**Product**
A remote-controlled toy space robot for a retail chain's own brand: an astronaut figure on six walking legs, with a lit face and sound.

**Who and why**
- Children from six, indoors on hard floors.
- The shelf needs a walking toy that looks complicated and is steered with few keys.

**What it does**
- Walks at 30 mm/s or more, always the way its face looks.
- Turns a full circle in under 4 s.
- Stays standing when switched off.
- Arms are posed by hand and stay put with a 10 g pencil in the claw.

**Size and mass**
- Standing and walking: within 200 x 200 mm, 250 mm high, to suit our carton.
- Under 550 g with cells.

**Abuse**
- 75 N pressed down on the head as it stands.
- 20 N sideways on a claw.
- 0.34 N m twist on an elbow (EN 71-1).
- The EN 71-1 drop test.
- Held or blocked legs must not break the drive.

**Must work with**
- Our existing 38 kHz infrared handset, from in front and behind.
- AA cells (IEC LR6, 14.5 x 50.5 mm at most).
- EN 62115: the cell compartment opens only with a tool, and its screw stays with the cover.

**Volume and cost**
- 100,000 a year.
- Ex-works aim: 12 euros without handset, for a shelf price near 40 euros.

**Maker**
- A contract toy moulder and assembler.
- Two-part tools with simple side pins; no two-shot or insert moulding.
- Hand assembly with screwdrivers, small presses and nests. Nobody on the line measures or adjusts.

---

## What the abuse does to a walking toy

I carry a mass budget of 420 g, or 4.1 N. With 75 N on the head the legs share 79 N: 13 N each on six feet, but 26 N each if the toy stops mid-stride on three. Nothing tells the child where it stopped, so three feet is the real case.

Holding a leg or twisting the torso loads the gears from the wrong end, where the ratio works against them. The drive needs a place to let go.

## Six legs for 12 euros

| Choice | Options | Outcome |
|---|---|---|
| Leg drive | Two micro servos a leg | Twelve at about 1 euro spend the whole budget |
| | Separate left and right cranks | The sides drift out of step, so three supporting feet are not assured |
| | **Two tripods on geared cranks** | One motor; three feet always carry |
| Steering | Different speeds left and right | Needs the separate cranks |
| | **Torso and cranks swivel on the leg frame** | One more motor; it walks where it looks |
| Supply | Two AA cells, 3 V | About two thirds of the speed: 24 mm/s, too slow |
| | **Three AA cells, 4.5 V** | About 36 mm/s |
| Overload | Fuse alone | Does nothing when a hand turns the legs |
| | **Slipping clutch in each train** | Limits torque from either end |

## One shift, two opposite steps

Each leg hangs on two links 17 mm apart. One is pinned to a hip post at 32 mm radius; a carrier moves the other. Three legs are driven 14 mm inside their posts, and three 12.5 mm outside. One forward shift of both carriers therefore swings the tripods in opposite directions.

The crank throw is 4 mm. At the front leg the foot moves 4 x 43/17 = 10 mm; at the rear leg, 4 x 60/17 = 14 mm. The cranks mesh and counter-rotate, so the carriers shift together but rise and fall in turn, 8 mm each. Without play a turn gives about 44 mm of walking; with all the fits I expect 30 mm.

Two nested stems connect cranks and carriers. A cross slide and a guide in the bottom plate stop the carriers from turning with the torso. Steel pins keep the carriers in line as they rise.

The feet stand at about 66 mm radius, so a tripod's edge lies 33 mm from the middle. The stride takes up to 14 mm of that, and the cells behind the face shift the balance by about 5 mm. It stays up without power.

## Two trains from one set of gears

Both motors are 130 size, and I count on 0.7 mN m at 6,700 rpm. I allow a loss of a tenth in each stage.

| | Walk | Turn |
|---|---|---|
| Ratio | 3.8 x 3.8 x 6.4 = 92 | 3.8³ x 72/14 = 282 |
| Speed | 72 rpm | 23 rpm |
| Rated torque | 45 mN m | 120 mN m |
| Needed | 4.1 N x 4 mm = 16 mN m, plus friction | 4.1 N x 0.3 x 40 mm = 49 mN m, plus scuffing feet |
| Clutch limit | 125 mN m | 340 mN m |

The clutch is an acetal ring with two bumps in a notched wheel, estimated to slip at 22 mN m. The motor can give 30 mN m there when stalled, so the ring slips first. At that limit a clutch pinion's tooth carries 22/2.5 = 9 N.

Compound gears, clutches and motor pinions are the same in both trains. Seventeen gear and crank pieces need nine designs, which serves the cost aim. Gears run on 2 mm steel shafts; the cranks run in plain moulded bearings.

## A torso that turns without end

The frame's flange, 83 mm across, runs in a greased groove in the waist. The groove closes to 0.1 mm at the flanks and four lands, so the torso cannot nod. The crown gear is moulded into the frame.

A wire across this joint would wind up, so cells, boards, motors and speaker all ride above it. The gearbox fills the torso, and the cells lie across the back of the head. Power leads are 26 AWG; face and rear receiver leads are 30 AWG. A clip keeps the leads to the switch and the turn motor off the crown gear. One infrared receiver looks out through the visor, another through the backpack.

## Arms that stay where they are put

A pencil at 60 mm asks 6 mN m of the shoulder, and the arm itself less. A squeezed O-ring gives about 55 mN m by estimate. Washer-head screws seat on the peg ends, so tightening them does not clamp the joint. A lug ends the elbow's bend.

## What each piece is made of

At 100,000 a year, moulds pay for every plastic piece. Draft is about 1 degree on walls, and the body wall is 1.25 mm.

| Pieces | Material | Process and what it asks |
|---|---|---|
| Body halves, door, leg shells, ear caps, cell box | White ABS | Moulded; body split on the middle plane |
| Frame, lower carrier, forearms, arm covers, ear rings, inserts, switch knob | Blue ABS | Moulded; deep sections cored |
| Links, leg cores, upper carrier, bottom plate, gear cases, middle plate, face mask | Black ABS | Moulded; side pins form knee bores |
| Visor | Smoked PC | Moulded in a polished tool; passes light and infrared |
| Posts, cross slide, outer stem | Acetal | Moulded; low friction |
| Inner stem, carrier guide | PA6-GF30 | Moulded; stiff in thin sections |
| Upper arms, claws | Blue and black PA6-GF30 | Moulded; their pegs have to take a knock on the claw |
| Cranks, compound gears, turn gear, clutch rings | Acetal | Moulded |
| Crank pins | Nickelled 11SMn30 steel | Turned; both ends milled square, so that either fits either way |
| Motor pinions, clutch pinions and wheels | PA6 | Moulded; nylon meets acetal |
| Cell contacts | Nickelled DC01 | Stamped; soft enough to fold |
| Cell springs | Nickelled spring steel | Coiled |
| Boards | FR4 | Machine placed |

Motors, speaker, switch, receiver, steel pins, O-rings and screws are bought.

## Building it without adjustment

1. The turn case lies on its back, and the whole gearbox stacks into it from above. The crank gears come with their steel crank pins pressed in. Pins through holes in the crank gears time them.
2. Legs are built on their cores. Three hang in the frame, and the gearbox stems pass through.
3. The chassis is turned over in a nest for the carriers, remaining legs and bottom plate.
4. Face, visor and cell box go into the left body half, which then takes the chassis. Five screws close the right half.

For service, one captive screw opens the cell door and five screws open the body.

## Check against the brief

- **Size: met.** It stands 222 mm high, about 226 mm at the top of a step. Legs reach 88 mm from the middle at most.
- **Mass: met by estimate.** The pieces add up to about 485 g with alkaline cells, over my 420 g budget but under 550 g. The torques needed rise by about a sixth, still within the ratings.
- **Walking speed: to be tested.** 30 mm x 72/60 = 36 mm/s depends on the play.
- **Full turn: met by calculation,** in 2.6 s.
- **Walks where it looks, stands unpowered: met** by the layout.
- **Arms hold a pencil: to be tested;** the estimated friction has a wide margin.
- **75 N on the head: to be tested mid-stride.** One crank then carries 79 N. Moulded in acetal, the 2.8 mm square end of its pin would see at least 274 N mm / 3.66 mm³ = 75 MPa, above acetal's yield of about 65. The crank pin is therefore of steel, at added cost: its end in the crank gear sees 303 / 3.66 = 83 MPa, and the steel bears over 300. The acetal sockets round its ends see about 44 MPa by estimate. On six feet all this halves. The upper carrier, an estimated 20 MPa on six feet, doubles to 2 x 20 = 40 MPa, where ABS yields at about 45. Sockets and carrier have still to be tested on three feet.
- **20 N on a claw: not shown at the shoulder; the rest to be tested.** The 4 mm wrist peg sees 20 x 14.3 / 6.3 = 45 MPa, about where ABS yields. The 5 mm elbow peg sees up to 20 x 35.3 / 12.3 = 57 MPa if the faces beside it take none of the moment; on the same terms the 5 mm shoulder peg of a straight arm sees 20 x (25.2 + 35.3) / 12.3 = 98 MPa. Claws and upper arms are therefore of PA6-GF30, which bears about 100 MPa even when damp; it costs more than ABS. That covers wrist and elbow but leaves the shoulder peg no margin: less its 1.6 mm screw bore it sees 1210 / 12.1 = 100 MPa, before any notch at its sharp root. This peg must become thicker and its root rounded before release. The nylon's surface, the joints' fits and the new peg under 20 N have to be tried.
- **0.34 N m at the elbow: to be tested.** The stop lug's face carries about 29 MPa.
- **Blocked legs: to be tested.** The clutch's slip torque depends on grease and fit.
- **Drop test: to be tested.** Several rib roots, leg shells and the door keep sharp inside corners, which must be rounded before the moulds are cut.
- **EN 62115: to be tested.** Tool-only access and the captive screw are met.
- **Handset: range to be tested;** receivers face both ways, the front one so far only as an opening in the face mask.
- **Lit face and sound: not shown.** Mask, visor and speaker are drawn; the LEDs and the front receiver have still to be placed on the face board, and the sound circuit on the main board.
- **AA cells: met** in size. They lie 14.9 mm apart, and one of 50.5 mm leaves its spring 4.7 mm.
- **Volume: not shown.** The processes suit 100,000 a year; cavities and cycle times have to be worked out with the moulder.
- **Assembly: to be agreed.** Nothing is measured or adjusted, but heat-staking, gluing and soldering go beyond the maker's screwdrivers, presses and nests.
- **Cost: not costed.** Two motors, shared gears and hand-posed arms serve it; a priced parts list must be set against the 12 euros.

design.py (build123d, millimetres) builds the pieces and their assembly, and ends with product, the parts list, where each made piece names the folder of its shop programs. Its other words: bodies: what moves as one, the first standing still; joins: how the copies of a body hold; joints: a tree, each at 0 in the pose drawn; stops: copies that meet at the end of a range; loops: pins that close a linkage; couples: gears, screws, belts and cables; cables: drawn only; order: each copy with the way it comes from, and how far; show: about six seconds of the product at work; yearly: how many are made in a year; spec: the ratings, loads, sizes and flows of such a product; drives: what moves each axis; tools: tool points with their payload; balances: it walks, flies, swims or balances. Part 1 of 3:

FILE: design.py
"""Six-legged toy space robot: an astronaut that swivels on a frame with two walking tripods."""
import functools
import math
from contextlib import contextmanager

from build123d import *


# Torso, head and gearbox are drawn in the side frame: X forward, Y up from the floor, Z to the robot's right.
SIDE = Rot(90, 0, 0)
CUT, CLIP = Mode.SUBTRACT, Mode.INTERSECT
DRAFT, FINE, TAPER = 1, 0.8, 0.55  # degrees: walls; ribs, bosses and bores; pivots, where peg and bore taper alike
WALL, RIB, PLAY, SEAM, LINE = 1.25, 1, 0.1, 0.2, 0.35  # shell; hidden ribs; running play a side; gap round covers; depth of panel lines
CORNER, SHUT_OFF, EDGE_LEAN = 0.6, 5, 3  # radius of the inside corners between walls; degrees of lean where the mould's halves shut on each other, and of a window's edge there
PIN, KNURL = 2, 2.4  # steel pins and gear shafts; length of their knurled end
RUN, LEAD_IN = 0.08, 0.5  # all the play of a steel pin in its bore; chamfer at the mouth of a bore
PIN_TIGHT, PIN_FREE = PIN - 0.03, PIN + RUN
BIG_PILOT, BIG_CLEAR, BIG_WELL = 2.1, 2.8, 5.5  # for 2.6 tapping screws
PILOT, PILOT_DEPTH, CLEAR, WELL, BOSS = 1.75, 7.5, 2.4, 4.8, 4.8  # for 2.2 tapping screws
PEG_PILOT = 1.6  # for the 2.0 washer-head screws, which seat on the ends of pegs and leave the joint free

# Head: sections across it (distance from the seam, back, front, bottom, top)
HEAD_CENTRE = (-3, 163)
HEAD_ROWS = [(0, -56.8, 50.7, 122, 210.8), (6.6, -56.5, 50.5, 122.1, 210.7), (13.2, -55.7, 50, 122.5, 210.5), (19.7, -54.3, 49.1, 123.3, 210),
             (26, -52, 47.6, 124.4, 209.2), (31.9, -48.9, 45.5, 126.3, 207.9), (37.1, -45, 42.6, 129.3, 205.5), (41, -40.6, 39.2, 133.8, 201.8),
             (44.1, -36.4, 35.4, 138.6, 197), (46.6, -32.2, 31, 142.6, 192.4), (48.2, -27.6, 25, 147.4, 187.8), (49, -22.6, 18, 153, 183.4)]
HEAD_FULL, CHIN_FULL = 2.4, 2.65  # 2 would be an ellipse
CHEEK = HEAD_ROWS[-1][0]
CREST_ROWS = [(16, 221.8, -3), (2, 221.6, 5), (-12, 219.2, 15), (-25, 214.2, 26), (-37, 206.8, 37), (-46.4, 197.4, 52), (-51.6, 185, 66)]  # along its top: place, lean
CREST_FRONT, CREST_LEAN = (11.7, 211), 16
VISOR_HALF, VISOR_WING, VISOR_BROW, VISOR_CHIN, VISOR_PROUD, VISOR_PULL, VISOR_WALL = 35.5, 38.6, 12.4, 139.6, 0.6, 20, 1.1
DOOR_HALF, DOOR_TOP, DOOR_LOW, DOOR_SCREW, DOOR_WALL = 36, 206, 136.6, 147, WALL
EAR_AT, EAR_LEAN, EAR_R, EAR_H, CAP_R, CAP_H, EAR_KEY = (-9.8, 168.8), 131, 20.6, 8.6, 13.9, 13.2, 16
FIN_LOW, FIN_TOP, FIN_TIP = -4.4, 3.2, 40.6
VENTS, VENT = [(8.6, 190.4, 84), (14.1, 189.7, 78), (19.5, 187.4, 70)], (7.6, 2)

# Torso: sections up it (height, back, front, half width)
TORSO_ROWS = [(80.4, -42.1, 42.2, 42.8), (97, -40.4, 39.4, 42), (111, -37.6, 35.9, 40.4), (123, -34.6, 31.6, 38), (135, -31, 26, 35)]
CHEST_ROWS = [(98, -30, 37.8, 38), (106, -30, 38, 36), (114, -30, 36.9, 35), (124, -30, 33, 35), (133, -30, 28.6, 35)]
TORSO_FULL, VEST = 2.05, 0.7
VEST_LAND = [(27.6, 78), (23.6, 108), (28.2, 127)]  # where the wall behind the flank's front edge ends in a blunt land: from the seam, height
WAIST_R, WAIST_LIP, WAIST_LOW, WAIST_TOP, WAIST_CONE = 46.4, 72.6, 73.1, 83.3, 3.2
NECK_R, FLANGE_R, FLANGE_LOW, FLANGE_TOP = 37.7, 41.5, 75.1, 77.1  # the frame's swivel flange
GROOVE_PLAY = ((36, 0.51), (50, 0.32))  # how far the groove reaches fore and aft with that play at the seam; the draft leaves 0.1
PACK_AT, PACK_X, PACK_Y, PACK_HALF, PACK_ROUND = (-40.1, 109.5), 25.6, 33, 31.5, 10.5
HUMP_BACK, HUMP_LOW, HUMP_TOP, HUMP_HALF, HUMP_EDGE, HUMP_PAD = -56.3, 103, 128.3, 22.3, 1.2, 0.6
SWITCH_Y, SWITCH_TOP, SWITCH_TRAVEL, OVAL_AT, OVAL_LEAN = 112, -53, 4, (-49, 101.1), 200
BODY_SCREWS = [(-9.6, 212.6, 10), (-24.3, 135.9, -12), (29.3, 140.4, -12), (-32.8, 87.8, -4), (32.8, 87.8, -4)]  # place, and where the bosses meet
GEARBOX_PEGS, GEARBOX_HALF = [(13, 100), (-11, 121)], 24
BOX_X, BOX_TABS, BOX_HALF = -31.5, (153, 178), 38
MASK_X, MASK_FRONT, MASK_TABS, MASK_HALF = 31.6, 41.4, (155, 174), 32
CELL_D, CELL_L, CELL_Y, SHELF_Y = 14.5, 50.3, (158.6, 173.5, 188.4), 137.5  # AA, IEC LR6; the shelf under the cells
DOOR_SEAT, DOOR_HOOK, DOOR_POST, DOOR_HINGE = -44.5, (20.4, 25.6, -27.5), (32.5, 184), (-38.5, 206)  # a hook's sides and tip
CHEST_RIBS, CHEST_RIB_TIP = [(31.2, 114.6), (27.6, 122.5)], 6  # they back the chest insert: their front edges, and their tips from the seam
CHEST_RIB, CHEST_LEAN = (6, 1.3), 23  # deep and thick; they stand square to its flange
VISOR_POST, VISOR_RIB = (31.3, 184.2), (37.15, 156)  # they back the visor
NAIL_AT, NAIL_R, NAIL_ARCH = (-50.1, 133.5), 4, (14, 1.1)  # the scoop under the door; width and rise of the arch in the door's edge
DOOR_THREAD, DOOR_NECK, DOOR_NUT, NUT_FLATS = (2.5, 8), (1.8, 5), 5.4, 5  # its captive screw, across and long; from its head to its nut
NUT_T, NUT_WELL = 2, 5.8  # the nut's height; the bore that leads to its socket
NUT_STAKE, NUT_RIM = 2.2, (3.6, 0.7)  # the socket is moulded so far over the nut; bore and height of the rim that this is staked to
RETAINER = (5, 1.95, 0.3)  # the washer that keeps that screw in the door: outside, bore, thickness
PACK_HOLE, PACK_HOLE_D, PACK_HOLE_END = (-22.6, 111.5), 2.4, -49.5  # beside the slider; the rear infrared receiver looks out of it
PACK_PAD_END = -51.4  # where that hole grooves the hump's side, the wall follows it on the inside up to here
RECEIVER_X, RECEIVER, RECEIVER_LENS, RECEIVER_LEGS = -46.25, (5, 7, 2.8), 2, (2, 4)  # its back; wide, long and thick; pitch and length of its legs
SOCKET = 4.1  # takes a peg or a flat tab
SPEAKER_AT, SPEAKER_SEAT = (11.5, 183), 38

# Arms: X along the limb, Z outward from the shoulder's rim
SHOULDER_AT, SHOULDER_Z, ARM_PEG, SHOULDER_END, ELBOW_END = (0.8, 114), 43.3, 5, -5, 2.9
UPPER_ARM, FOREARM, WRIST, ARM_MID = 25.2, 35.3, 21, 8.3
ELBOW_R, ELBOW_FACE, WRIST_PEG, ARM_COVER, ARM_SCREW, FOREARM_SCREW = 5.5, 10.7, 4, 5.4, 9, 12
NECK_END = UPPER_ARM - ELBOW_R - 0.4
RING_CORD, RING_GAP, WRIST_RING = 1, 0.8, 17.1  # a squeezed O-ring holds each shoulder, elbow and wrist as it is posed
RING_SEAT = ARM_PEG + 2 * RING_CORD + 2 * PLAY  # keeps the ring of a shoulder or an elbow under its screw's head
ELBOW_SWING, LUG = 85, 40  # degrees each way; half the width of its stop lug
CLAW_RIB = 40  # degrees from the mouth
SHOULDER_RANGE, FREE_BEND = {"right": (-63.6, 15), "left": (-64.7, 15)}, 45  # the claw goes from a leg to the helmet, with the elbow bent so far
ELBOW_BACK, FREE_LIFT = {"right": -34.9, "left": -37.1}, -16  # where the claw meets a leg, with the shoulder at that angle
ARM_POSE = {"right": (-56, 68), "left": (-48, 66)}  # shoulder from the level, elbow's bend

# Legs: X outward from the shell's inner edge, Z up from the sole
LEG_CROWN = [(0, 69.9), (9, 69.4), (14.5, 68.6), (19.8, 65.7), (24.2, 60), (26.7, 52.5), (27.3, 44), (26.2, 33), (22.8, 21), (18.6, 10), (16, 4.3), (12.6, 1.2), (8.5, 0.3), (2.8, 2.5), (0, 8.5)]
LEG_EDGE = [(0, 63.9), (7, 63.4), (11.5, 62.8), (16.3, 60.3), (19.8, 55.2), (21.8, 48.7), (22.5, 41), (22, 31.5), (20, 21), (17, 10), (15.1, 4.5), (12.2, 1.3), (8.5, 0.3), (2.8, 2.5), (0, 8.5)]
LEG_HALF, LEG_FLARE, LEG_DRAFT, LEG_WALL, LEG_ROUND = 11.2, 0.056, 0.05, 1.1, 1
LEG_WINDOWS, LEG_WINDOW, COLLAR_X, LEG_GROOVE, LEG_SCREW = (27.1, 36.8), (14.7, 5.4), 20.6, 21.4, 15
LEG_NOTCH = (8.4, 9.4)  # how far it reaches, and half its width
KNEE, LEG_SPLAY, SOLE_R, CORE_HALF, CORE_WEB = (10.4, 60), 2.5, 8.4, 8.4, 46.5
KNEE_EYE, KNEE_PIN = 6.8, 20  # half the width of a link at the knee; its pin stands 3 in each cheek

# Leg frame and linkage
HIP_R, UPPER_Z, LINK_GAP, LINK, LINK_W, LINK_H = 32, 59.9, 17, 33, 15, 6.4
LOWER_Z = UPPER_Z - LINK_GAP
THROW, INNER_LEVER, OUTER_LEVER = 4, 14, 12.5  # crank radius; from a hip post to the pivot on its carrier
SWIVEL_POSE = 2
INNER_LEGS, OUTER_LEGS = (0, 120, 240), (60, 180, 300)  # driven from inside the hip post, and from outside it
POST, POST_BOSS, POST_BOSS_D = 4, 65.2, 7.5  # hip post; lower end of its boss
LINK_PEG, PIVOT, PIVOT_THREAD = 7, 4, 5.5  # the upper carrier's pegs; shoulder and thread of the lower one's screws
COLUMN_R, COLUMN_SPREAD, COLUMN_END, WINDOW_TOP = 32.5, 24.5, 37.5, 69
BASE_LOW, BASE_FLOOR, BASE_ARM, BASE_RIM, BASE_TOP, BASE_WALL = 17.5, 25.5, 29.4, 33, 37, 1.2
CARRIER_D, BASE_R, DECK_R, TONGUE = 38.4, 26, 25, 3.2
DISH, ARM_END, ARM_RISE = (40.2, 45.8), 38.3, (34, 27, 50)  # the lower carrier; its arms' walls rise between two radii to that height
UPPER_FACE, LOWER_FACE = UPPER_Z + LINK_H / 2 + PLAY / 2, LOWER_Z - LINK_H / 2 - PLAY / 2  # where the carriers bear on their links
UPPER_HUB, LOWER_HUB = (61.4, 72.5), (38, 48)  # the carriers' seats on their stems
GUIDE_AT, GUIDE_POST, GUIDE_LOW, SLIDE_BOSS, SLIDE_Z, SLIDE_PEG = (-15, 0), 9.5, 26.5, 10, (28.4, 30.6), 4.7
GUIDE_POSTS, GUIDE_TOPS = [(0, GUIDE_POST), (0, -GUIDE_POST)], (68.4, 47.6)  # tops of the pins in the upper and the lower carrier
GUIDE_BOSS = (50.4, 54.4)  # where the upper one's pin runs in the lower one
CLIP_GROOVE, CLIP_D, CLIP_T, CLIP_WAY = 10, 20, 1.2, 60  # DIN 6799 10, and the side that it is pushed in from

# Gearbox
MODULE, PINION, WHEEL, CRANK_TEETH, SHIFT = 0.5, 10, 38, 64, 0.35
MOTOR_PINION_D = 6  # over its tips; pressed on its shaft, it still passes the hole that centres the motor's boss
CROWN_MODULE, CROWN_TEETH, CROWN_PINION, CROWN_SHIFT = 0.75, 72, 14, 0.2
STAGE = MODULE * ((PINION + WHEEL) / 2 + SHIFT)  # between the shafts of one stage
LOWER_CRANK, TURN_OUTPUT = (0, 98), (0, 90.5)
UPPER_CRANK = (0, LOWER_CRANK[1] + MODULE * CRANK_TEETH + 0.05)
WALK_WAYS, TURN_WAYS = (60, 110, 20), (117, 121, 180)  # from each shaft to the next, toward the motor
PLATE_Z, WALK_Z, TURN_Z, CASE_WALL = (-7.5, -6.4), -1.4, -8.6, 1.1  # faces of the middle plate; where each train's gears begin
WALK_DEPTH, TURN_DEPTH, HOOD_END, SHAFT_SEAT = 11.6, -19.8, -29.65, 5.2
GEAR_TOP, CLUTCH_TOP, CRANK_FACE, CRANK_WIDTH = 6.3, 10.8, 5.9, 3.2
CLUTCH_Z, CLUTCH_HUB, CLUTCH_R, CLUTCH_BITE, CLUTCH_RAMP = (4.15, 5.85), 3.7, 7.5, 0.32, 25  # floor and lid of the ring's room; the pocket; its notches
CLUTCH_RING, CLUTCH_KEY, CLUTCH_BACK = (6.25, 7.05), 5.65, 2.8  # radii of the ring, and of the middle of its keys; back of the wheel
SHAFT_FEET, SHAFT_BOSS = (-5.2, 14.1), 15.8  # from where a train begins to the knurled ends of its shafts, and to the end of their bosses
CRANK_PIN, CRANK_SHOULDER, CRANK_SQUARE, JOURNAL, JOURNAL_ENDS = 4, 6, 2.8, 4, (-9.6, 13.6)
ROD, ROD_FLATS, TUBE, STEM_HALF, STEM_PILOT = 8, 4, 12, 3.4, 9.5  # the inner stem is a flatted bar; the outer one a tube below and a flat box above
CASE_LUGS = [(21.2, 112, 180), (-13.9, 155, -27), (-21.2, 95, 0), (12, 176.8, 270)]  # a screw's place, and the way to the wall
CASE_SCREWS, CASE_BOSS, CASE_LUG, CASE_DOWEL = [lug[:2] for lug in CASE_LUGS], 5.8, 2.6, 4
CASE_DOWELS, DOWEL_SLOT, CASE_CLEAR = [CASE_SCREWS[0], CASE_SCREWS[3]], 0.4, 2.7  # the first stands in round holes, the second in slots so much longer; the screws' holes
SHAFT_FREE, GATE_ROOM = PIN + PLAY, 0.7  # steadies the free end of a gear shaft; room for the vestige of a gate
STEM_NOTCH = (THROW + TUBE / 2 + 0.6, STEM_HALF + PLAY)  # half its width at its floor, and that floor
HOOD_BORE, HOOD_MOUTH = 13.8, 3.3  # round the turn gear's pinion; from its shaft to the open side
MOTOR_D, MOTOR_FLATS, MOTOR_L = 20.1, 15.1, 25  # 130-size motor

# Boards
MAIN_AT, MAIN_SIZE, MAIN_Z, MAIN_HOLES = (7, 163), (42, 34), 19, [(-16, -13), (15.5, 7)]
MAIN_SOCKETS = {"cells": (-16.2, 13.1), "walk": (-1, 13), "speaker": (7, 13), "face": (17.5, -0.6), "switch": (-9, -12.5), "turn": (-1, -12.5), "rear": (-8.3, 11.7)}
SOCKET_SPAN = {"cells": 2.5, "switch": 4, "walk": 2, "turn": 2, "speaker": 1.5}  # between a lead's two wires: JST XH, the outer ways of a three-way PH, PH, PH, ZH
BOARD_REST = (0.5, 170.5)  # a post under the sockets takes the push of their plugs
WIRE_CLIP, WIRE_TOP, WIRE_BEND = (1, 138), 31.5, 3.6  # where the wires level out over the plugs; their least radius
BOARD, BOARD_CORNER = 1, 1.5
FACE_Y, FACE_SIZE, FACE_X, FACE_HOLES, FACE_SOCKET = 166, (42, 26), 33, [(-17, -9), (17, -9)], (-17.6, 1)
EYES, MOUTH, SENSOR = [(-10, 4), (10, 4)], (0, -8.5), (0, 7.5)
CONTACT_Z, CONTACT_T, CONTACT_TAIL, TAIL_LENGTH, SPRING_D, SPRING_WIRE, SPRING_FREE = 28.4, 0.4, 3, 4.5, 5.6, 0.5, 8
COLLAR, COLLAR_H = SPRING_D - 2 * SPRING_WIRE, 0.8  # drawn out of a contact plate


def polar(r, angle, at=(0, 0)):
    return at[0] + r * math.cos(math.radians(angle)), at[1] + r * math.sin(math.radians(angle))


def slope(angle):
    return math.tan(math.radians(angle))


def running(d):
    """The bore in which a moulded peg turns: its play just covers the scatter of both."""
    return round(d + 0.085 + d / 170, 2)


def train(start, first, ways):
    """The shafts from a train's output to its motor."""
    shafts = [start]
    for k, way in enumerate(ways):
        shafts.append(polar(STAGE if k else first, way, shafts[-1]))
    return shafts


WALK_SHAFTS = train(UPPER_CRANK, STAGE + MODULE * (CRANK_TEETH - WHEEL) / 2, WALK_WAYS)
TURN_SHAFTS = train(TURN_OUTPUT, STAGE, TURN_WAYS)
LOWER_KNEE = polar(LINK_GAP, -90 - LEG_SPLAY, KNEE)
NEST_HOLES = [polar(THROW, -SWIVEL_POSE, at) for at in GUIDE_POSTS]
COLUMNS = [polar(COLUMN_R, leg + way * COLUMN_SPREAD) for leg in INNER_LEGS for way in (1, -1)]


# ---------------------------------------------------------------- features
FRONT = Plane((0, 0, 0), x_dir=(0, 0, -1), z_dir=(1, 0, 0))  # in the side frame: across, up, forward
PLAN = Plane((0, 0, 0), x_dir=(1, 0, 0), z_dir=(0, 1, 0))  # in the side frame: forward, across, up
ACROSS = Plane.XZ  # in an upright piece: outward, up, across


@contextmanager
def drawn(z0, z1, mode=Mode.ADD, draft=DRAFT, plane=Plane.XY, corner=0):
    """A sketch at z0, extruded to z1; it narrows on the way by the draft. corner: the radius round its far end, which is a pocket's floor."""
    with BuildSketch(plane.offset(z0)) as sketch:
        yield sketch
    way = plane.z_dir * math.copysign(1, z1 - z0)
    solids = [Solid.extrude(face, way * abs(z1 - z0)) for face in sketch.sketch.faces()]
    if draft:
        neutral = Plane(plane.offset(z0).origin, z_dir=way)
        solids = [s.draft([f for f in s.faces() if abs(f.normal_at().dot(way)) < 0.5], neutral, draft) for s in solids]
    add([eased(s, corner, way) for s in solids] if corner else solids, mode=mode)


def eased(solid, r, way):
    """Rounds the edges of the face that lies furthest along that way."""
    return solid.fillet(r, solid.faces().sort_by(Axis((0, 0, 0), way))[-1].edges())


def softened(face, r=CORNER):
    """A pocket's outline with its corners rounded, a little more than its floor is by r."""
    return grown(grown(face, -1.25 * r), 1.25 * r)


def inside_corners(part, longer):
    """The edges over that length in which two faces of a part meet in a sharp inside corner."""
    solid, normals = part.solid(), {}
    for face in solid.faces():
        for edge in (e for e in face.edges() if e.length > longer):
            normals.setdefault(edge, []).append(face.normal_at(edge @ 0.4))
    return ShapeList(edge for edge, (a, *b) in normals.items() if b and a.get_angle(b[0]) > 50 and solid.is_inside(edge @ 0.4 + (a - b[0]) * 0.05))


def peg(d, z0, z1, *places, mode=Mode.ADD, draft=FINE, plane=Plane.XY):
    """Round pegs or holes, d across at z0, that narrow toward z1 by the draft (or widen, if it is negative)."""
    way, high = plane.z_dir * math.copysign(1, z1 - z0), abs(z1 - z0)
    seats = [Plane(plane.from_local_coords((x, y, z0)), x_dir=plane.x_dir * 0.6 + plane.y_dir * 0.8, z_dir=way) for x, y in places or [(0, 0)]]
    add([Solid.make_cone(d / 2, d / 2 - high * slope(draft), high, s) if draft else Solid.make_cylinder(d / 2, high, s) for s in seats], mode=mode)


def hole(d, z0, z1, *places, draft=0, plane=Plane.XY):
    peg(d, z0, z1, *places, mode=CUT, draft=draft, plane=plane)


def lead_in(d, z, inward, *places, size=LEAD_IN, plane=Plane.XY):
    """Chamfers the mouth, at z, of bores that run up (1) or down (-1) from it."""
    hole(d + 2 * size, z, z + inward * (size + 0.1), *places, draft=45, plane=plane)


def spigot(d, z0, z1, *places, draft=0, size=LEAD_IN, plane=Plane.XY):
    """Pegs that end in a chamfer."""
    neck = z1 - math.copysign(size, z1 - z0)
    peg(d, z0, neck, *places, draft=draft, plane=plane)
    peg(d - 2 * abs(neck - z0) * slope(draft), neck, z1, *places, draft=45, plane=plane)


def block(x0, x1, y0, y1, z0, z1, mode=Mode.ADD, draft=FINE, plane=Plane.XY):
    """A rib, pad or pocket of that outline at z0, which narrows toward z1 by the draft."""
    e = abs(z1 - z0) * slope(draft)
    a, b = ([plane.from_local_coords(p) for p in ((x0 + k, y0 + k, z), (x1 - k, y0 + k, z), (x1 - k, y1 - k, z), (x0 + k, y1 - k, z))] for k, z in ((0, z0), (e, z1)))
    sides = [a, b, *([a[k - 1], a[k], b[k], b[k - 1]] for k in range(4))]
    add(Solid(Shell([Face(Wire.make_polygon(side)) for side in sides])), mode=mode)


def outline(*corners):
    """A face through corners (x, y) or (x, y, radius)."""
    face = Face(Wire.make_polygon([c[:2] for c in corners]))
    for x, y, r in (c for c in corners if len(c) > 2):
        face = face.fillet_2d(r, [min(face.vertices(), key=lambda v: math.hypot(v.X - x, v.Y - y))])
    return face if face.normal_at().Z > 0 else -face


def shape(*corners, mode=Mode.ADD):
    add(outline(*corners), mode=mode)


def both(*corners):
    """The corners of a right half, and their mirror images about the Y axis."""
    return [*corners, *((-c[0], *c[1:]) for c in corners[::-1] if c[0])]


def twin(*corners):
    """The corners of an upper half, and their mirror images about the X axis."""
    return [*corners, *((c[0], -c[1], *c[2:]) for c in corners[::-1] if c[1])]


def prism(face, z0, z1, plane=Plane.XY):
    return Solid.extrude(plane.offset(z0) * face, plane.z_dir * (z1 - z0))


def grown(face, by):
    return Face(face.outer_wire().offset_2d(by))


def band(face, width=0.6):
    """A panel line round a face."""
    return Face(grown(face, width / 2).outer_wire(), [grown(face, -width / 2).outer_wire()])


def disc(r, at=(0, 0)):
    return Face(Wire.make_circle(r, Plane(at)))


def sector(r, start, end):
    return Face(Wire([Edge.make_line((0, 0), polar(r, start)), Edge.make_three_point_arc(polar(r, start), polar(r, (start + end) / 2), polar(r, end)), Edge.make_line(polar(r, end), (0, 0))]))


def turned(*corners, mode=Mode.ADD, at=(0, 0)):
    """A profile (radius, height) revolved about an upright axis."""
    add(Pos(*at) * Rot(0, 0, 37) * Solid.revolve(Plane.XZ * outline(*corners), 360, Axis.Z), mode=mode)


# ---------------------------------------------------------------- the skin of head and torso
def oval(back, front, low, top, centre, full, chin):
    """Points round a full oval."""
    points = []
    for k in range(28):
        c, s = polar(1, 250 + k * 360 / 28)
        n = chin if c > 0 > s else full
        r = (abs(c) ** n + abs(s) ** n) ** (-1 / n)
        points.append((centre[0] + r * abs(c) * ((front if c > 0 else back) - centre[0]), centre[1] + r * abs(s) * ((top if s > 0 else low) - centre[1])))
    return points


def ring(points):
    return Wire([Edge.make_spline(points, periodic=True, parameters=list(range(len(points) + 1)))])


@functools.cache
def head(depth=0):
    """The helmet, so much under its surface."""
    rims = []
    for k, row in enumerate(HEAD_ROWS):
        before, after = HEAD_ROWS[max(k - 1, 0)], HEAD_ROWS[min(k + 1, len(HEAD_ROWS) - 1)]
        steps = [abs(b - a) for a, b in zip(before[1:], after[1:])]
        leans = [math.atan2(s, after[0] - before[0]) * bool(k) for s in steps]
        z = row[0] - depth * math.sin(sum(leans) / 4)
        edges = [v + way * (depth - (row[0] - z) * math.sin(lean)) / math.cos(lean) for v, way, lean in zip(row[1:], (1, -1, 1, -1), leans)]
        rims.append((z, oval(*edges, HEAD_CENTRE, HEAD_FULL, CHIN_FULL)))
    rims = [(-z, points) for z, points in rims[:0:-1]] + rims
    return Solid.make_loft([ring([(x, y, z) for x, y in points]) for z, points in rims])


@functools.cache
def trunk(depth=0, rows=tuple(TORSO_ROWS)):
    """The torso, so much under its surface."""
    return Solid.make_loft([ring([(x, y, z) for x, z in oval(back + depth, front - depth, depth - half, half - depth, (0, 0), TORSO_FULL, TORSO_FULL)]) for y, back, front, half in rows])


def brow(depth):
    """All that lies before the crest's front face, which sweeps back a little from the seam."""
    seat = Plane((CREST_FRONT[0] - depth, CREST_FRONT[1], 0), x_dir=(*polar(1, CREST_LEAN), 0), z_dir=(*polar(1, 90 + CREST_LEAN), 0))
    return prism(outline(*twin((0, 0), (-1, 40), (90, 40))), -40, 40, seat)


@functools.cache
def crest(depth=0):
    """The ridge over the helmet: it sinks into the back of the head."""
    profile = outline(*both((0, -depth), (15.4 - depth * 0.6, -1.3 - depth, 5 - depth), (19 - depth * 0.6, -10.2 - depth, 4 + depth), (28 - depth, -13.8 - depth), (28 - depth, -20)))
    with BuildPart() as ridge:
        add(Solid.make_loft([Plane((x, y, 0), x_dir=(0, 0, 1), z_dir=(*polar(-1, lean), 0)) * profile.outer_wire() for x, y, lean in CREST_ROWS]))
        add(brow(depth), mode=CUT)
    return ridge.part


def visor_window(gap=0):
    with BuildPart() as window:
        with drawn(120, 230, draft=0, plane=PLAN):
            shape(*twin((VISOR_BROW + gap, 0), (VISOR_BROW + 19 * slope(EDGE_LEAN) + gap, 19, 200), (VISOR_BROW + 1.3 + gap, VISOR_HALF - gap, 3), (70, VISOR_HALF - gap)))
        with drawn(0, 80, CLIP, draft=0, plane=FRONT):
            shape(*both((10, VISOR_CHIN + gap, 100), (VISOR_HALF - gap, VISOR_CHIN + 2.6 + gap, 4), (VISOR_HALF - gap, 225)))
    return window.part


def door_outline(gap=0):
    half = DOOR_HALF - gap
    return outline(*both((0, DOOR_LOW + gap), (20, DOOR_LOW + 20 * slope(EDGE_LEAN) + gap, 40), (half, DOOR_SCREW - 0.6 + gap, 1), (half, DOOR_TOP - 3.6 - gap, 4), (16, DOOR_TOP - 2.4 - gap, 6), (11, DOOR_TOP - 0.3 - gap, 6), (0, DOOR_TOP - gap)))


def chest_outline(by=0):
    face = outline(*both((4.6, 112.6, 4), (10.4, 126.1, 1), (0, 126.4)))
    return grown(face, by) if by else face


def backpack(depth=0):
    (x, y), dx, dy, r = PACK_AT, PACK_X / 2 - depth, PACK_Y / 2 - depth, PACK_ROUND - depth
    side = outline((x - dx, y - dy, r), (x + dx, y - dy, r), (x + dx, y + dy, r), (x - dx, y + dy, r))

    def hump(proud):
        back, low, top = HUMP_BACK - proud + depth, HUMP_LOW + 9 * proud + depth, HUMP_TOP + proud - depth
        return outline((back, low, 2.6 - depth), (-25, low), (-25, top), (back, top, 13 - depth))
    with BuildPart() as pack:
        with drawn(0, PACK_HALF - depth / 2):
            add(side)
        with drawn(PACK_HALF - depth / 2, PACK_HALF + 3 - depth, draft=42):
            add(grown(side, -(PACK_HALF - depth / 2) * slope(DRAFT)))
        with drawn(0, HUMP_HALF - (depth or HUMP_EDGE), corner=CORNER * bool(depth)):
            add(hump(0))
        if not depth:
            with drawn(HUMP_HALF - HUMP_EDGE, HUMP_HALF, draft=40):
                add(grown(hump(0), -(HUMP_HALF - HUMP_EDGE) * slope(DRAFT)))
            with drawn(0, 14.5):
                add(hump(HUMP_PAD))
    return pack.part


def flank_outline():
    """The flank lies a step below the vest."""
    return outline((-50, 78), (30.7, 78), (29, 108, 30), (19, 125.4, 18), (-13, 125.4, 14), (-24, 90.6, 6), (-50, 89.6))


def vents(by=0):
    for x, y, lean in VENTS:
        with Locations((x, y)):
            SlotOverall(VENT[0] + 2 * by, VENT[1] + 2 * by, rotation=lean)


@functools.cache
def body_outside():
    """The right half of head, torso, backpack and waist as a full solid, with all that the two halves have in common."""
    x, y = PACK_AT
    with BuildPart() as bezel:  # round the oval plug
        peg(2 * PACK_ROUND + 0.6, 0, 10, (x - PACK_X / 2 + PACK_ROUND, y - PACK_Y / 2 + PACK_ROUND), draft=DRAFT)
        with drawn(2.5, 5, CLIP, 20, OVAL_SEAT):
            SlotOverall(16.4, 9)
    with BuildPart() as torso:
        add(trunk())
        add(prism(flank_outline(), -1, 50) - trunk(VEST), mode=CUT)
        add(prism(band(outline((-10.4, 78), (14.2, 78), (12, 102, 10), (-8.2, 102, 10))), 30, 50) - trunk(VEST + LINE), mode=CUT)
        add(trunk(0, tuple(CHEST_ROWS)) & prism(outline(*both((7.6, 106.4, 7), (15.6, 131))), 20, 50, FRONT))
        peg(23, 34, SHOULDER_Z, SHOULDER_AT, draft=8)
    with BuildPart() as helmet:
        add(head())
        cheek = outline((16, 165.6, 4), (24.6, 161.4, 3), (25.8, 169.6, 14), (24.6, 177.4, 3), (16.6, 173.8, 4))
        jaw = outline((-15.8, 136.6, 2.5), (8.6, 137.2, 2.5), (5.6, 148.2, 2.5), (-11.6, 147.8, 2.5))
        add([prism(band(f), 30, 60) - head(LINE) for f in (cheek, jaw)], mode=CUT)
        add(prism(outline((-41.6, 166.3, 1.1), (-36.2, 166.3, 1.1), (-36.2, 168.7, 1.1), (-41.6, 168.7, 1.1)), 30, 60) - head(LINE), mode=CUT)
        with BuildSketch(mode=Mode.PRIVATE) as rims:
            vents(0.6)
        add([prism(f, 30, 60) - head(LINE) for f in rims.sketch.faces()], mode=CUT)
        hole(2 * NAIL_R, -1, 12, NAIL_AT, draft=-FINE)
        peg(2 * EAR_R - 0.6, 42, CHEEK + 0.1, EAR_AT)
    with BuildPart() as ridge:
        add(crest())
        add(prism(outline((5.2, 211.4), (5.9, 211.4), (5.4, 225), (4.7, 225)), -1, 30) - crest(LINE), mode=CUT)
        add(prism(outline(*both((14, 211.6), (11.6, 218.4, 3))), 0, 20, FRONT) & brow(0.2), mode=CUT)
    with BuildPart() as body:
        add([torso.part, helmet.part, ridge.part, backpack(), bezel.part])
        add(Rot(-90, 0, 0) * Rot(0, 0, 37) * Solid.revolve(Plane.XZ * outline((0, WAIST_LIP), (NECK_R + 2.1, WAIST_LIP), (WAIST_R, WAIST_LOW, 1), (WAIST_R, WAIST_TOP, 1.2), (0, WAIST_TOP + WAIST_CONE)), 360, Axis.Z))
        with drawn(PACK_HALF + 2, PACK_HALF + 4.6, draft=25):
            with Locations((x, y - 0.5)):
                RectangleRounded(14.4, 20.4, 4)
        add(prism(band(outline((x - 7.2, y - 10.7, 4), (x + 7.2, y - 10.7, 4), (x + 7.2, y + 9.7, 4), (x - 7.2, y + 9.7, 4))), PACK_HALF + 3 - LINE, 40), mode=CUT)
        with drawn(PACK_HALF + 5, PACK_HALF + 3.8, CUT, draft=15):
            with Locations((x, y - 0.5)):
                SlotOverall(13.6, 4.2, rotation=90)
        hole(1.6, PACK_HALF + 5, PACK_HALF + 3.4, (x, y - 0.5))
        split(bisect_by=Plane.XY)
    return body.part


OVAL_SEAT = Plane((*OVAL_AT, 0), x_dir=(0, 0, 1), z_dir=(*polar(1, OVAL_LEAN), 0))
VISOR_SEAT = Plane((0, HEAD_CENTRE[1], 0), x_dir=(0, 0, -1), z_dir=(*polar(1, VISOR_PULL), 0))


def waist_groove(reach, low, top, draft):
    """A groove in the waist ring, so far fore and aft, with round corners at its floor."""
    with BuildPart() as groove:
        block(-reach, reach, low, top, -1, 50, draft=draft)
        peg(2 * (WAIST_R - WALL), 60, 90, mode=CLIP, draft=0, plane=PLAN)
        fillet(groove.edges().filter_by(GeomType.ELLIPSE).filter_by(lambda e: e.length > reach / 4), CORNER)
    return groove.part


@functools.cache
def body_room():
    """The room in a body half; it runs past the seam."""
    neck = NECK_R + 1.5 * PLAY
    bore = outline((0, 60), (neck, 60), (neck, WAIST_TOP - 1.3), (0, WAIST_TOP + 1))
    with BuildPart() as grooves:  # the flange runs in the lower one, which closes on it at the flanks and at four lands, so that the torso cannot nod
        add([waist_groove(reach, FLANGE_LOW - play, FLANGE_TOP + play, TAPER) for reach, play in GROOVE_PLAY])
        add(waist_groove(50, FLANGE_TOP + 1.6, WAIST_TOP - WALL, FINE))
    behind_flank = prism(grown(flank_outline(), WALL), -50, 50) - prism(outline(*both(*VEST_LAND)), 10, 50, FRONT)
    with BuildPart() as room:
        add([head(WALL), crest(WALL), trunk(WALL) - (behind_flank - trunk(WALL + VEST)), backpack(WALL), grooves.part, Rot(-90, 0, 0) * Rot(0, 0, 37) * Solid.revolve(Plane.XZ * bore, 360, Axis.Z)])
        peg(23 - 2 * WALL + 0.8, 30, SHOULDER_Z - WALL, SHOULDER_AT, draft=6)
        with drawn(PACK_HALF, PACK_HALF + 2.4, draft=20, corner=CORNER):
            with Locations((PACK_AT[0], PACK_AT[1] - 0.5)):
                RectangleRounded(11, 17, 2.5)
        split(bisect_by=Plane.XY.offset(-1))
    return room.part


def body_windows():
    """What is open in the wall of a half at its seam."""
    with BuildPart() as windows:
        add([visor_window(), prism(door_outline(), -70, -20, FRONT), prism(chest_outline(), 25, 50, FRONT)])
        for x0, x1, by, draft in ((-60, -52, 0, 0), (HUMP_BACK - HUMP_PAD - 0.2, HUMP_BACK + 0.3, 0.8, 45)):
            with drawn(x0, x1, draft=draft, plane=FRONT):
                with Locations((0, SWITCH_Y)):
                    RectangleRounded(8.2 + SWITCH_TRAVEL + 2 * by, 8.2 + 2 * by, 1.4 + by)
        with drawn(0.5, 6, draft=0, plane=OVAL_SEAT):
            SlotOverall(11.2, 4.4)
    return windows.part


@functools.cache
def body_posts(side):
    """Bosses, sockets and ribs that stand in the room of a half. side: 1 right, -1 left."""
    with BuildPart() as posts:
        for x, y, meet in BODY_SCREWS:
            tip = side * meet
            if side > 0:
                peg(BIG_WELL + 2.2, tip - 1.2, 50, (x, y), draft=-FINE)
                hole(5.3, tip - 1.2, tip, (x, y))  # nests over the other half's boss
            else:
                peg(5.1, tip, 50, (x, y), draft=-FINE)
                hole(BIG_PILOT, tip, tip + (19 if meet < 0 else 20), (x, y), draft=0.5)
        for places, tip in ((GEARBOX_PEGS, GEARBOX_HALF), ([(BOX_X, y) for y in BOX_TABS], BOX_HALF), ([(MASK_X, y) for y in MASK_TABS], MASK_HALF)):
            peg(SOCKET + 2, tip + PLAY, 52, *places, draft=-FINE)
        peg(ARM_PEG + 5, SHOULDER_Z + SHOULDER_END, 45, SHOULDER_AT, draft=-DRAFT)
        hole(RING_SEAT, SHOULDER_Z + SHOULDER_END + RING_GAP, SHOULDER_Z + SHOULDER_END, SHOULDER_AT, draft=-DRAFT)  # seat of the O-ring
        with drawn(2.6, 36, draft=-FINE):  # the switch lies between these ribs
            for way in (1, -1):
                shape(*((SWITCH_TOP + x, SWITCH_Y + way * y) for x, y in ((0.6, 3.62), (8.15, 3.62), (8.15, 1.7), (9.15, 1.7), (9.15, 4.6), (0.6, 4.6))))
        for way in (1, -1):  # these stop it endwise, and the rear receiver is glued to them
            block(SWITCH_TOP + 7, SWITCH_TOP + 8.5, *sorted((SWITCH_Y + way * 1.9, SWITCH_Y + way * 4)), 6.45, 35.5, draft=-FINE)
        if side > 0:  # stops the receiver with its lens behind the hole
            block(RECEIVER_X - 2.6, RECEIVER_X - 1.6, SWITCH_Y - 4, SWITCH_Y + 4, RECEIVER[0] / 2 - PACK_HOLE[0], 35.5, draft=-FINE)
            peg(PACK_HOLE_D + 2 * WALL, HUMP_BACK + WALL, PACK_PAD_END, PACK_HOLE, draft=0, plane=FRONT)  # keeps a full wall under the hole
        x, y = polar(-1.2, OVAL_LEAN, OVAL_AT)  # backs the oval plug, and is tied to the wall beside it
        peg(2, 3, 36, (x, y), draft=-FINE)
        block(x - 4.5, x, y - 0.9, y + 0.6, 7 + GATE_ROOM, 36, draft=-FINE)
        with drawn(CHEST_RIB_TIP, 36, draft=-FINE):  # these back the chest insert, low and high
            with Locations(*CHEST_RIBS):
                Rectangle(*CHEST_RIB, rotation=CHEST_LEAN, align=(Align.MAX, Align.CENTER))
        peg(2.4, 35.5, 48, VISOR_POST, draft=-FINE)  # these two back the visor's flange
        block(MASK_X + 2.4, VISOR_RIB[0], VISOR_RIB[1] - RIB / 2, VISOR_RIB[1] + RIB / 2, 35.5, 46, draft=-FINE)
        if side < 0:
            peg(30.2, SPEAKER_SEAT - 1.5, 52, SPEAKER_AT, draft=-FINE)
            hole(28.2, SPEAKER_SEAT - 1.5, SPEAKER_SEAT, SPEAKER_AT)
            hole(26.4, SPEAKER_SEAT, 52, SPEAKER_AT, draft=FINE)
        for places, tip in ((GEARBOX_PEGS, GEARBOX_HALF), ([(BOX_X, y) for y in BOX_TABS], BOX_HALF), ([(MASK_X, y) for y in MASK_TABS], MASK_HALF)):
            hole(SOCKET + (-0.03 if tip == GEARBOX_HALF else PLAY), tip + PLAY, 53, *places, draft=FINE)  # the gearbox is held tight, so that it cannot rock
    return posts.part


def screw_wells():
    with BuildPart() as wells:
        for x, y, meet in BODY_SCREWS:
            peg(BIG_WELL, meet + WALL, 55, (x, y), draft=-FINE)
            peg(BIG_CLEAR, meet, meet + WALL, (x, y), draft=0)
    return wells.part


@functools.cache
def body_form(side):
    """A half as the outside that its mould's cavity gives, and the hollow that its core gives."""
    outside = body_outside()
    with BuildPart() as hollow:
        add(body_room())
        add(body_windows())
        add(body_posts(side), mode=CUT)
        with drawn(40, 55, draft=0):
            vents()
        peg(ARM_PEG + PLAY, SHOULDER_Z, 30, SHOULDER_AT, draft=-FINE)
        peg(CLEAR, 40, 55, EAR_AT, draft=0)
        peg(3.1, 42, 55, polar(EAR_KEY, EAR_LEAN, EAR_AT), draft=0)
    return outside, hollow.part


def body_half(side):
    outside, hollow = body_form(side)
    with BuildPart() as half:
        add(outside)
        add(hollow, mode=CUT)
        add([post & prism(disc(300), -50, 0) for post in body_posts(side).solids() if post.bounding_box().min.Z < 0])
        if side > 0:
            add(screw_wells(), mode=CUT)
            hole(PACK_HOLE_D, -60, PACK_HOLE_END, PACK_HOLE, plane=FRONT)
    return half.part


def make_right_body():
    return body_half(1)


def make_left_body():
    with BuildPart() as half:
        add(mirror(body_half(-1), Plane.XY, mode=Mode.PRIVATE))
    return half.part


def visor_form():
    """The smoked visor: its outside with a flange at each side, and the room behind it."""
    wings = [prism(outline((way * 32, -24), (way * VISOR_WING, -24), (way * VISOR_WING, 22), (way * 32, 22)), 10, 60, VISOR_SEAT) for way in (1, -1)]
    with BuildPart() as outside:
        add(head(-VISOR_PROUD) & visor_window(SEAM))
        add([wing & head(WALL + 0.15) for wing in wings])
    with BuildPart() as room:
        add(head(VISOR_WALL - VISOR_PROUD))
        add([wing - head(WALL + 1.45) for wing in wings], mode=CUT)
    return outside.part, room.part


def make_visor():
    outside, room = visor_form()
    with BuildPart() as visor:
        add(outside)
        add(room, mode=CUT)
    return visor.part

def door_hooks(low=199.4, top=212):
    """Where two hooks, which narrow to their tips, reach under the helmet's wall.."""
    (inner, outer, tip), flare = DOOR_HOOK, 30 * slope(SHUT_OFF)
    return [prism(outline(*((x, way * z) for x, z in ((tip, inner), (tip, outer), (tip - 30, outer + flare), (tip - 30, inner - flare)))), low, top, PLAN) for way in (1, -1)]


def door_form():
    with BuildPart() as outside:
        add([head(), crest()])
        add(prism(door_outline(SEAM), -70, BOX_X + 3, FRONT), mode=CLIP)
        add([hook & head(WALL + 0.15) for hook in door_hooks()])
        panel = outline(*both((26.6, 140.6, 17), (26.6, 197, 2)))
        add(prism(band(panel), -70, -30, FRONT) - [head(LINE), crest(LINE)], mode=CUT)
        peg(BIG_WELL + 0.4, DOOR_SEAT - WALL, -60, (0, DOOR_SCREW), mode=CUT, draft=-DRAFT, plane=FRONT)
        wide, rise = NAIL_ARCH
        r = wide ** 2 / (8 * rise) + rise / 2
        hole(2 * r, -60, -40, (0, DOOR_LOW + SEAM + rise - r), plane=FRONT)
    with BuildPart() as room:
        add([head(DOOR_WALL), crest(DOOR_WALL)])
        peg(BIG_WELL + 3, DOOR_SEAT, -60, (0, DOOR_SCREW), mode=CUT, draft=-DRAFT, plane=FRONT)
        add([hook - head(WALL + 1.5) for hook in door_hooks()], mode=CUT)
        for way in (1, -1):
            block(way * DOOR_POST[0] - 0.5, way * DOOR_POST[0] + 0.5, DOOR_POST[1] - 2.5, DOOR_POST[1] + 2.5, BOX_X - 0.4, -55, CUT, -FINE, FRONT)  # rests on the cell box
            block(way * 14 - 0.5, way * 14 + 0.5, CELL_Y[0] - 3, CELL_Y[2] + 3, BOX_X - CELL_D / 2 - 0.3, -60, CUT, -FINE, FRONT)  # keeps the cells in
        peg(BIG_CLEAR, DOOR_SEAT + 1, -60, (0, DOOR_SCREW), draft=0, plane=FRONT)
    return outside.part, room.part


def make_battery_door():
    outside, room = door_form()
    with BuildPart() as door:
        add(outside)
        add(room, mode=CUT)
    return door.part


def make_chest_insert():
    with BuildPart() as plug:
        with drawn(24, 42, plane=FRONT):
            add(chest_outline(-0.04))
        add(trunk(-0.3, tuple(CHEST_ROWS)), mode=CLIP)
    with BuildPart() as pocket:
        with drawn(24, 42, plane=FRONT):
            shape(*both((3.5, 114, 2.5), (7.6, 123.2)))
        add(trunk(1.5, tuple(CHEST_ROWS)), mode=CLIP)
    with BuildPart() as insert:
        add(plug.part)
        add(trunk(WALL + 0.15) & prism(outline(*both((7, 111.2, 3), (11.6, 124, 1))), 20, 50, FRONT))  # flange
        add([trunk(WALL + 1.25), pocket.part], mode=CUT)
    return insert.part


def make_slider():
    """The switch's knob; Z points out of the backpack."""
    with BuildPart() as slider:
        with drawn(0, 1.1):
            RectangleRounded(17, 10, 1)
        with drawn(1.1, 8.4):
            RectangleRounded(7.4, 7.7, 1.2)
        chamfer(slider.faces().sort_by(Axis.Z)[-1].edges(), 0.4)
        block(-2, 2, -1.5, 1.5, 0, 6.6, CUT, 0.6)  # grips the switch's lever
    return slider.part


def make_oval_plug():
    with BuildPart() as plug:
        with drawn(0, 1.2):
            RectangleRounded(14, 4.2, 1)
        with drawn(1.2, 4):
            SlotOverall(10.9, 4.1)
        fillet(plug.faces().sort_by(Axis.Z)[-1].edges(), 0.5)
        with drawn(0, 2.4, CUT):
            SlotOverall(8.4, 1.6)
    return plug.part


def ear_fin():
    with BuildPart() as fin:
        with drawn(FIN_LOW, FIN_TOP + 1):
            shape(*twin((17, 10.5), (FIN_TIP, 6.4, 2.2)))
        add(prism(outline((15, 0), (22, 0), (27, FIN_LOW + 0.8), (FIN_TIP + 1, FIN_LOW + 0.1), (FIN_TIP + 1, 1.6), (15, FIN_TOP + 0.9)), -12, 12, ACROSS), mode=CLIP)
    return fin.part


def make_ear_ring():
    """Z outward from the head, X along the fin."""
    with BuildPart() as ear:
        turned((0, 0), (EAR_R, 0), (EAR_R - 0.3, 5.2, 3), (EAR_R - 3.6, EAR_H, 1), (CAP_R + 0.2, EAR_H), (CAP_R + 0.1, EAR_H - 1.6), (0, EAR_H - 1.6))
        add(ear_fin())
        turned((0, -6), (EAR_R - 1, -6), (EAR_R - 1.5, 4.6), (EAR_R - 4.1, EAR_H - 1.2), (CAP_R + 1.4, EAR_H - 1.2), (CAP_R + 1.3, EAR_H - 3), (0, EAR_H - 3), mode=CUT)
        with drawn(FIN_LOW - 1, -0.6, CUT):
            shape(*twin((27, 7.4), (FIN_TIP - 1.3, 5.3, 1)))
        for x0, x1 in ((21.4, 23.6), (24.7, 26.8), (27.9, 30), (31.1, 33.4)):  # louvres
            with drawn(FIN_TOP + 1.2, 1, CUT, 3):
                shape(*twin((x0, 11.2 - x0 * 0.19), (x1, 11.2 - x1 * 0.19)))
        peg(2.85, -2.2, EAR_H - 1, (EAR_KEY, 0), draft=-FINE)  # clocks the fin
        hole(2 * CAP_R - 4.6, 0, EAR_H)  # the cap's rim clamps what is left of the floor
    return ear.part


def dome(depth):
    r, top = CAP_R - depth, CAP_H - depth
    return Rot(0, 0, 90) * Solid.revolve(Plane.XZ * outline((0, EAR_H - 1.6), (r, EAR_H - 1.6), (r - 0.1, top - 2.3, 2.2 - depth), (r * 0.4, top, 26), (0, top)), 360, Axis.Z)


def make_ear_cap():
    with BuildPart() as cap:
        add(dome(0))
        with BuildSketch(Plane.XY.offset(EAR_H), mode=Mode.PRIVATE) as marks:
            SlotCenterToCenter(14.4, 5.2)
            SlotCenterToCenter(14.4, 4.2, mode=CUT)
            with Locations((7.2, 0), (-7.2, 0)):
                Circle(1.6)
            with Locations((0, 1), (0, -1)):
                SlotOverall(6.6, 0.9)
        add([Solid.extrude(f, (0, 0, 6)) - Pos(0, 0, -LINE) * dome(0) for f in marks.sketch.faces()], mode=CUT)
        add(dome(1.4), mode=CUT)
        peg(BOSS + 0.2, CAP_H - 1, 0.1)
        hole(PILOT, 0.1, CAP_H - 2, draft=0.5)
    return cap.part


# ---------------------------------------------------------------- arms
def shoulder_cup(depth=0):
    rims = []
    for z, r, front, corner in ((0, 14.7, 15.2, 10.2), (7.5, 14.3, 14.4, 9.4), (16.2 - depth, 12.2, 11.2, 6.4)):
        r, front, corner = r - depth, front - depth, corner - depth / 2
        flat, top = (front, r * 0.58, z), (corner, r * 0.955, z)
        mirrored = [(x, -y, z) for x, y, z in (top, flat)]
        rims.append(Wire([Edge.make_line(flat, top), Edge.make_line(top, (0, r, z)), Edge.make_three_point_arc((0, r, z), (-r, 0, z), (0, -r, z)), Edge.make_line((0, -r, z), mirrored[0]), Edge.make_line(*mirrored), Edge.make_line(mirrored[1], flat)]))
    return Solid.make_loft(rims)


def neck_outline():
    return outline(*twin((9, 5.9), (UPPER_ARM, 4.3)))


def elbow_room():
    """Where the neck is cut away for the forearm."""
    with BuildPart() as room:
        block(NECK_END, NECK_END + 20, -10, 10, ELBOW_FACE, -1, draft=-EDGE_LEAN)
    return room.part


def make_upper_arm():
    with BuildPart() as neck:
        with drawn(4, 15.3):
            add(neck_outline())
        add(elbow_room(), mode=CUT)
    with BuildPart() as arm:
        add(shoulder_cup())
        fillet(arm.faces().sort_by(Axis.Z)[-1].edges(), 0.7)
        add(neck.part)
        with drawn(ELBOW_FACE, 17.4):
            with Locations((UPPER_ARM, 0)):
                Circle(ELBOW_R)
        fillet(arm.faces().sort_by(Axis.Z)[-1].edges(), 0.6)
        add(eased(shoulder_cup(1.2), CORNER, (0, 0, 1)), mode=CUT)
        with drawn(0, 13.8, CUT, corner=CORNER):
            shape(*twin((8, 4.7, 1), (NECK_END - 1.2, 3.7, 1)))
        with drawn(ELBOW_FACE, 14.4, CUT, 3):
            add(Pos(UPPER_ARM, 0) * sector(4, -110, 110))
        block(12, 16, -5.6, 5.6, 0, 4, CUT)
        peg(ARM_PEG, ELBOW_FACE, 16, (UPPER_ARM, 0), draft=-3)
        peg(ARM_PEG, ELBOW_FACE, ELBOW_END, (UPPER_ARM, 0))
        with drawn(ARM_MID + 0.2, ELBOW_FACE, draft=0):  # the elbow's stop lug
            add(Pos(UPPER_ARM, 0) * sector(4.15, 180 - LUG, 180 + LUG))
        peg(ARM_PEG + 0.3, 0, 15.4, draft=-FINE)
        for x0, x1, y in ((-8.5, 0, 0.5), (-0.5, 0.5, 8.5), (0, 3.9, 1.4)):  # ribs that bear on the body
            block(x0, x1, -y, y, 0, 15.4, draft=-FINE)
        peg(ARM_PEG, 0, SHOULDER_END)
        hole(PEG_PILOT, SHOULDER_END, 6, draft=0.5)
        hole(PEG_PILOT, ELBOW_END, 13.5, (UPPER_ARM, 0), draft=0.5)
        peg(BOSS - 0.4, ARM_COVER, 15.4, (ARM_SCREW, 0), draft=-FINE)
        hole(PILOT, ARM_COVER, 13.4, (ARM_SCREW, 0), draft=0.5)
    return arm.part


def make_arm_cover():
    """Closes the inner side of the upper arm."""
    with BuildPart() as cover:
        with drawn(ARM_COVER - 1.4, ARM_COVER, draft=0):
            shape(*twin((4.6, 4.6, 1), (UPPER_ARM - 7.4, 3.45)))
        with drawn(ARM_COVER - 1.4, 1.1, draft=0):
            shape(*twin((13.6, 3.8), (14.9, 3.7)))
        hole(CLEAR, 0, ARM_COVER, (ARM_SCREW, 0))
    return cover.part


def forearm_half(z0, z1, knuckle):
    """Half a forearm from its seam at z0 out to z1; its knuckle ends at the height given."""
    way = math.copysign(1, z1 - z0)
    plan = outline(*twin((0, 4.2), (WRIST, 6.8)))
    with drawn(z0, z1 - way * 0.5):
        add(plan)
    with drawn(z1 - way * 0.5, z1, draft=45):
        add(grown(plan, -(abs(z1 - z0) - 0.5) * slope(DRAFT)))
    hole(11.8, knuckle, z1 + way)
    peg(10.6, z0, knuckle, draft=DRAFT)
    with drawn(z0, z1 - way * 1.4, CUT):
        shape(*twin((7.3, 3.7), (WRIST - 1.5, 5.3)))
    block(WRIST_RING - 0.7, WRIST_RING + 0.7, -5.4, 5.4, z0, z1 - way, draft=-FINE)  # this rib squeezes the wrist's O-ring
    hole(WRIST_PEG + 2 * RING_GAP, WRIST_RING - 1, WRIST_RING + 1, (0, z0), plane=Plane.YZ)
    hole(WRIST_PEG + PLAY, WRIST - 2, WRIST + 1, (0, z0), plane=Plane.YZ)


def make_forearm():
    with BuildPart() as forearm:
        forearm_half(ARM_MID, 14, ELBOW_FACE)
        hole(ARM_PEG + PLAY, ARM_MID, ELBOW_FACE, draft=-FINE)
        block(0, 4.4, -8, 8, ELBOW_FACE, 15, CUT, -FINE)  # clears the upper arm at full bend
        with drawn(ELBOW_FACE, ARM_MID, CUT, 0):  # the lug runs here
            add(sector(4.3, 180 - ELBOW_SWING - LUG, 180 + ELBOW_SWING + LUG))
        peg(BOSS - 0.4, ARM_MID - 1.5, 13, (FOREARM_SCREW, 0), draft=-FINE)
        hole(PILOT, ARM_MID - 1.5, 13, (FOREARM_SCREW, 0))
    return forearm.part


def make_forearm_cover():
    with BuildPart() as cover:
        forearm_half(ARM_MID, 3, 3)
        hole(ARM_PEG + PLAY, ARM_MID, 3, draft=-FINE)
        hole(RING_SEAT, ELBOW_END + RING_GAP, 3, draft=-DRAFT)  # seat of the O-ring
        peg(WELL + 2, ARM_MID - 1.5, 4, (FOREARM_SCREW, 0), draft=-FINE)
        hole(WELL - 0.2, 3, ARM_MID - 2.7, (FOREARM_SCREW, 0))
        hole(CLEAR, 3, ARM_MID, (FOREARM_SCREW, 0))
    return cover.part


def make_claw():
    heel = WRIST - FOREARM
    with BuildSketch() as jaws:
        Circle(11.9)
        shape(*twin((4.6, 10.9), (11, 7, 6), (12.9, 2.2)))
        Circle(5.9, mode=CUT)
        shape(*twin((3, 1.5), (14, 2.3)), mode=CUT)
    with BuildSketch() as pockets:
        add(grown(jaws.face(), -1.1))
        with PolarLocations(9, 2, -CLAW_RIB, 2 * CLAW_RIB, endpoint=True):
            Rectangle(8, RIB, mode=CUT)
    with BuildPart() as claw:
        for way in (1, -1):
            with drawn(0, way * 5.9):
                add(jaws.sketch)
        peg(8.4, heel + PLAY, -10.9, draft=0, plane=Plane.YZ)
        peg(WRIST_PEG, WRIST_RING - FOREARM - 1.2, heel + PLAY, draft=0, plane=Plane.YZ)
        peg(WRIST_PEG + 2.4, heel - 2.9, heel - 1.7, draft=0, plane=Plane.YZ)
        for way in (1, -1):
            with drawn(way * 5.9, way * 0.8, CUT, corner=CORNER):
                add([softened(f) for f in pockets.faces()])
    return claw.part


# ---------------------------------------------------------------- legs
def leg_half_width(x, z):
    return LEG_HALF + LEG_FLARE * z - LEG_DRAFT * x


@functools.cache
def leg_form(depth=0, past=0):
    """The leg shell as a full solid, so much under its surface: a crowned front between two flat sides. It may run past the inner edge and the sole."""
    def profile(points, side):
        edge, steps = [], [0]
        for k, (x, z) in enumerate(points[:-3] if past else points):
            (x0, z0), (x1, z1) = points[max(k - 1, 0)], points[min(k + 1, len(points) - 1)]
            run = math.hypot(x1 - x0, z1 - z0)
            edge.append((x + depth * (z1 - z0) / run, z - depth * (x1 - x0) / run) if k else (x - past, z - depth))
            steps.append(steps[-1] + math.dist(LEG_CROWN[k], LEG_CROWN[(k + 1) % len(points)]))
        curve, corners = ([(x, side * (leg_half_width(x, z) - depth), z) for x, z in run] for run in (edge, [edge[-1], *[(edge[-1][0] - 1, -past), (-past, -past)] * bool(past), edge[0]]))
        return Wire([Edge.make_spline(curve, parameters=steps[:-1]), *(Edge.make_line(a, b) for a, b in zip(corners, corners[1:]))])
    return Solid.make_loft([profile(LEG_EDGE, -1), profile(LEG_CROWN, 0), profile(LEG_EDGE, 1)])


LEG_FRONT = Plane.YZ  # across, up, outward


def leg_notch(by=0):
    """Lets the upper link into the top of a leg."""
    x, y = LEG_NOTCH[0] + by, LEG_NOTCH[1] + by
    return prism(outline(*twin((-2, y + (x + 2) * slope(EDGE_LEAN)), (x, y, 1.5))), KNEE[1] + 1, 90)


def leg_groove(by=0):
    low, top = LEG_GROOVE - by, LEG_GROOVE + by
    return prism(outline((-3, low - 0.9), (30, low - 1.4), (30, top + 1.6), (-3, top + 0.6)), -20, 20, ACROSS)


def leg_shell_form():
    with BuildPart() as outside:
        add(leg_form())
        fillet(outside.edges().filter_by(GeomType.BSPLINE).sort_by(SortBy.LENGTH)[-2:], LEG_ROUND)
        add(leg_groove() - leg_form(0.5, 2), mode=CUT)
    with BuildPart() as room:
        add(leg_form(LEG_WALL, 2))
        add(leg_groove(0.9) - leg_form(LEG_WALL + 0.4, 2), mode=CUT)  # backs the groove
        with drawn(COLLAR_X, 30, CUT, -DRAFT, LEG_FRONT):  # collar round the windows
            with Locations((0, sum(LEG_WINDOWS) / 2)):
                Rectangle(LEG_WINDOW[0] + 2, LEG_WINDOWS[1] - LEG_WINDOWS[0] + LEG_WINDOW[1] + 2)
        block(-5, 5, LEG_WINDOWS[0] + 3.9, LEG_WINDOWS[1] - 3.9, 20, 23.6, plane=LEG_FRONT)
        peg(BOSS, 11, 30, (0, LEG_SCREW), mode=CUT, draft=-FINE, plane=LEG_FRONT)
        peg(PILOT, 10, 17.4, (0, LEG_SCREW), draft=0.5, plane=LEG_FRONT)
        for way in (1, -1):  # ribs that keep the knee pins in, and take a knock to the core
            for x, z in (KNEE, LOWER_KNEE):
                block(*sorted((way * (KNEE_PIN / 2 + 2 * PLAY), way * 16)), z - RIB / 2, z + RIB / 2, 3, 28, CUT, -FINE, LEG_FRONT)
        add(leg_notch())
    return outside.part, room.part


def make_leg_shell():
    outside, room = leg_shell_form()
    with BuildPart() as shell:
        add(outside)
        add(room, mode=CUT)
        with drawn(29, 20, CUT, plane=LEG_FRONT):
            with Locations(*[(0, z) for z in LEG_WINDOWS]):
                RectangleRounded(LEG_WINDOW[0] + 0.1, LEG_WINDOW[1] + 0.1, 0.7)
    return shell.part
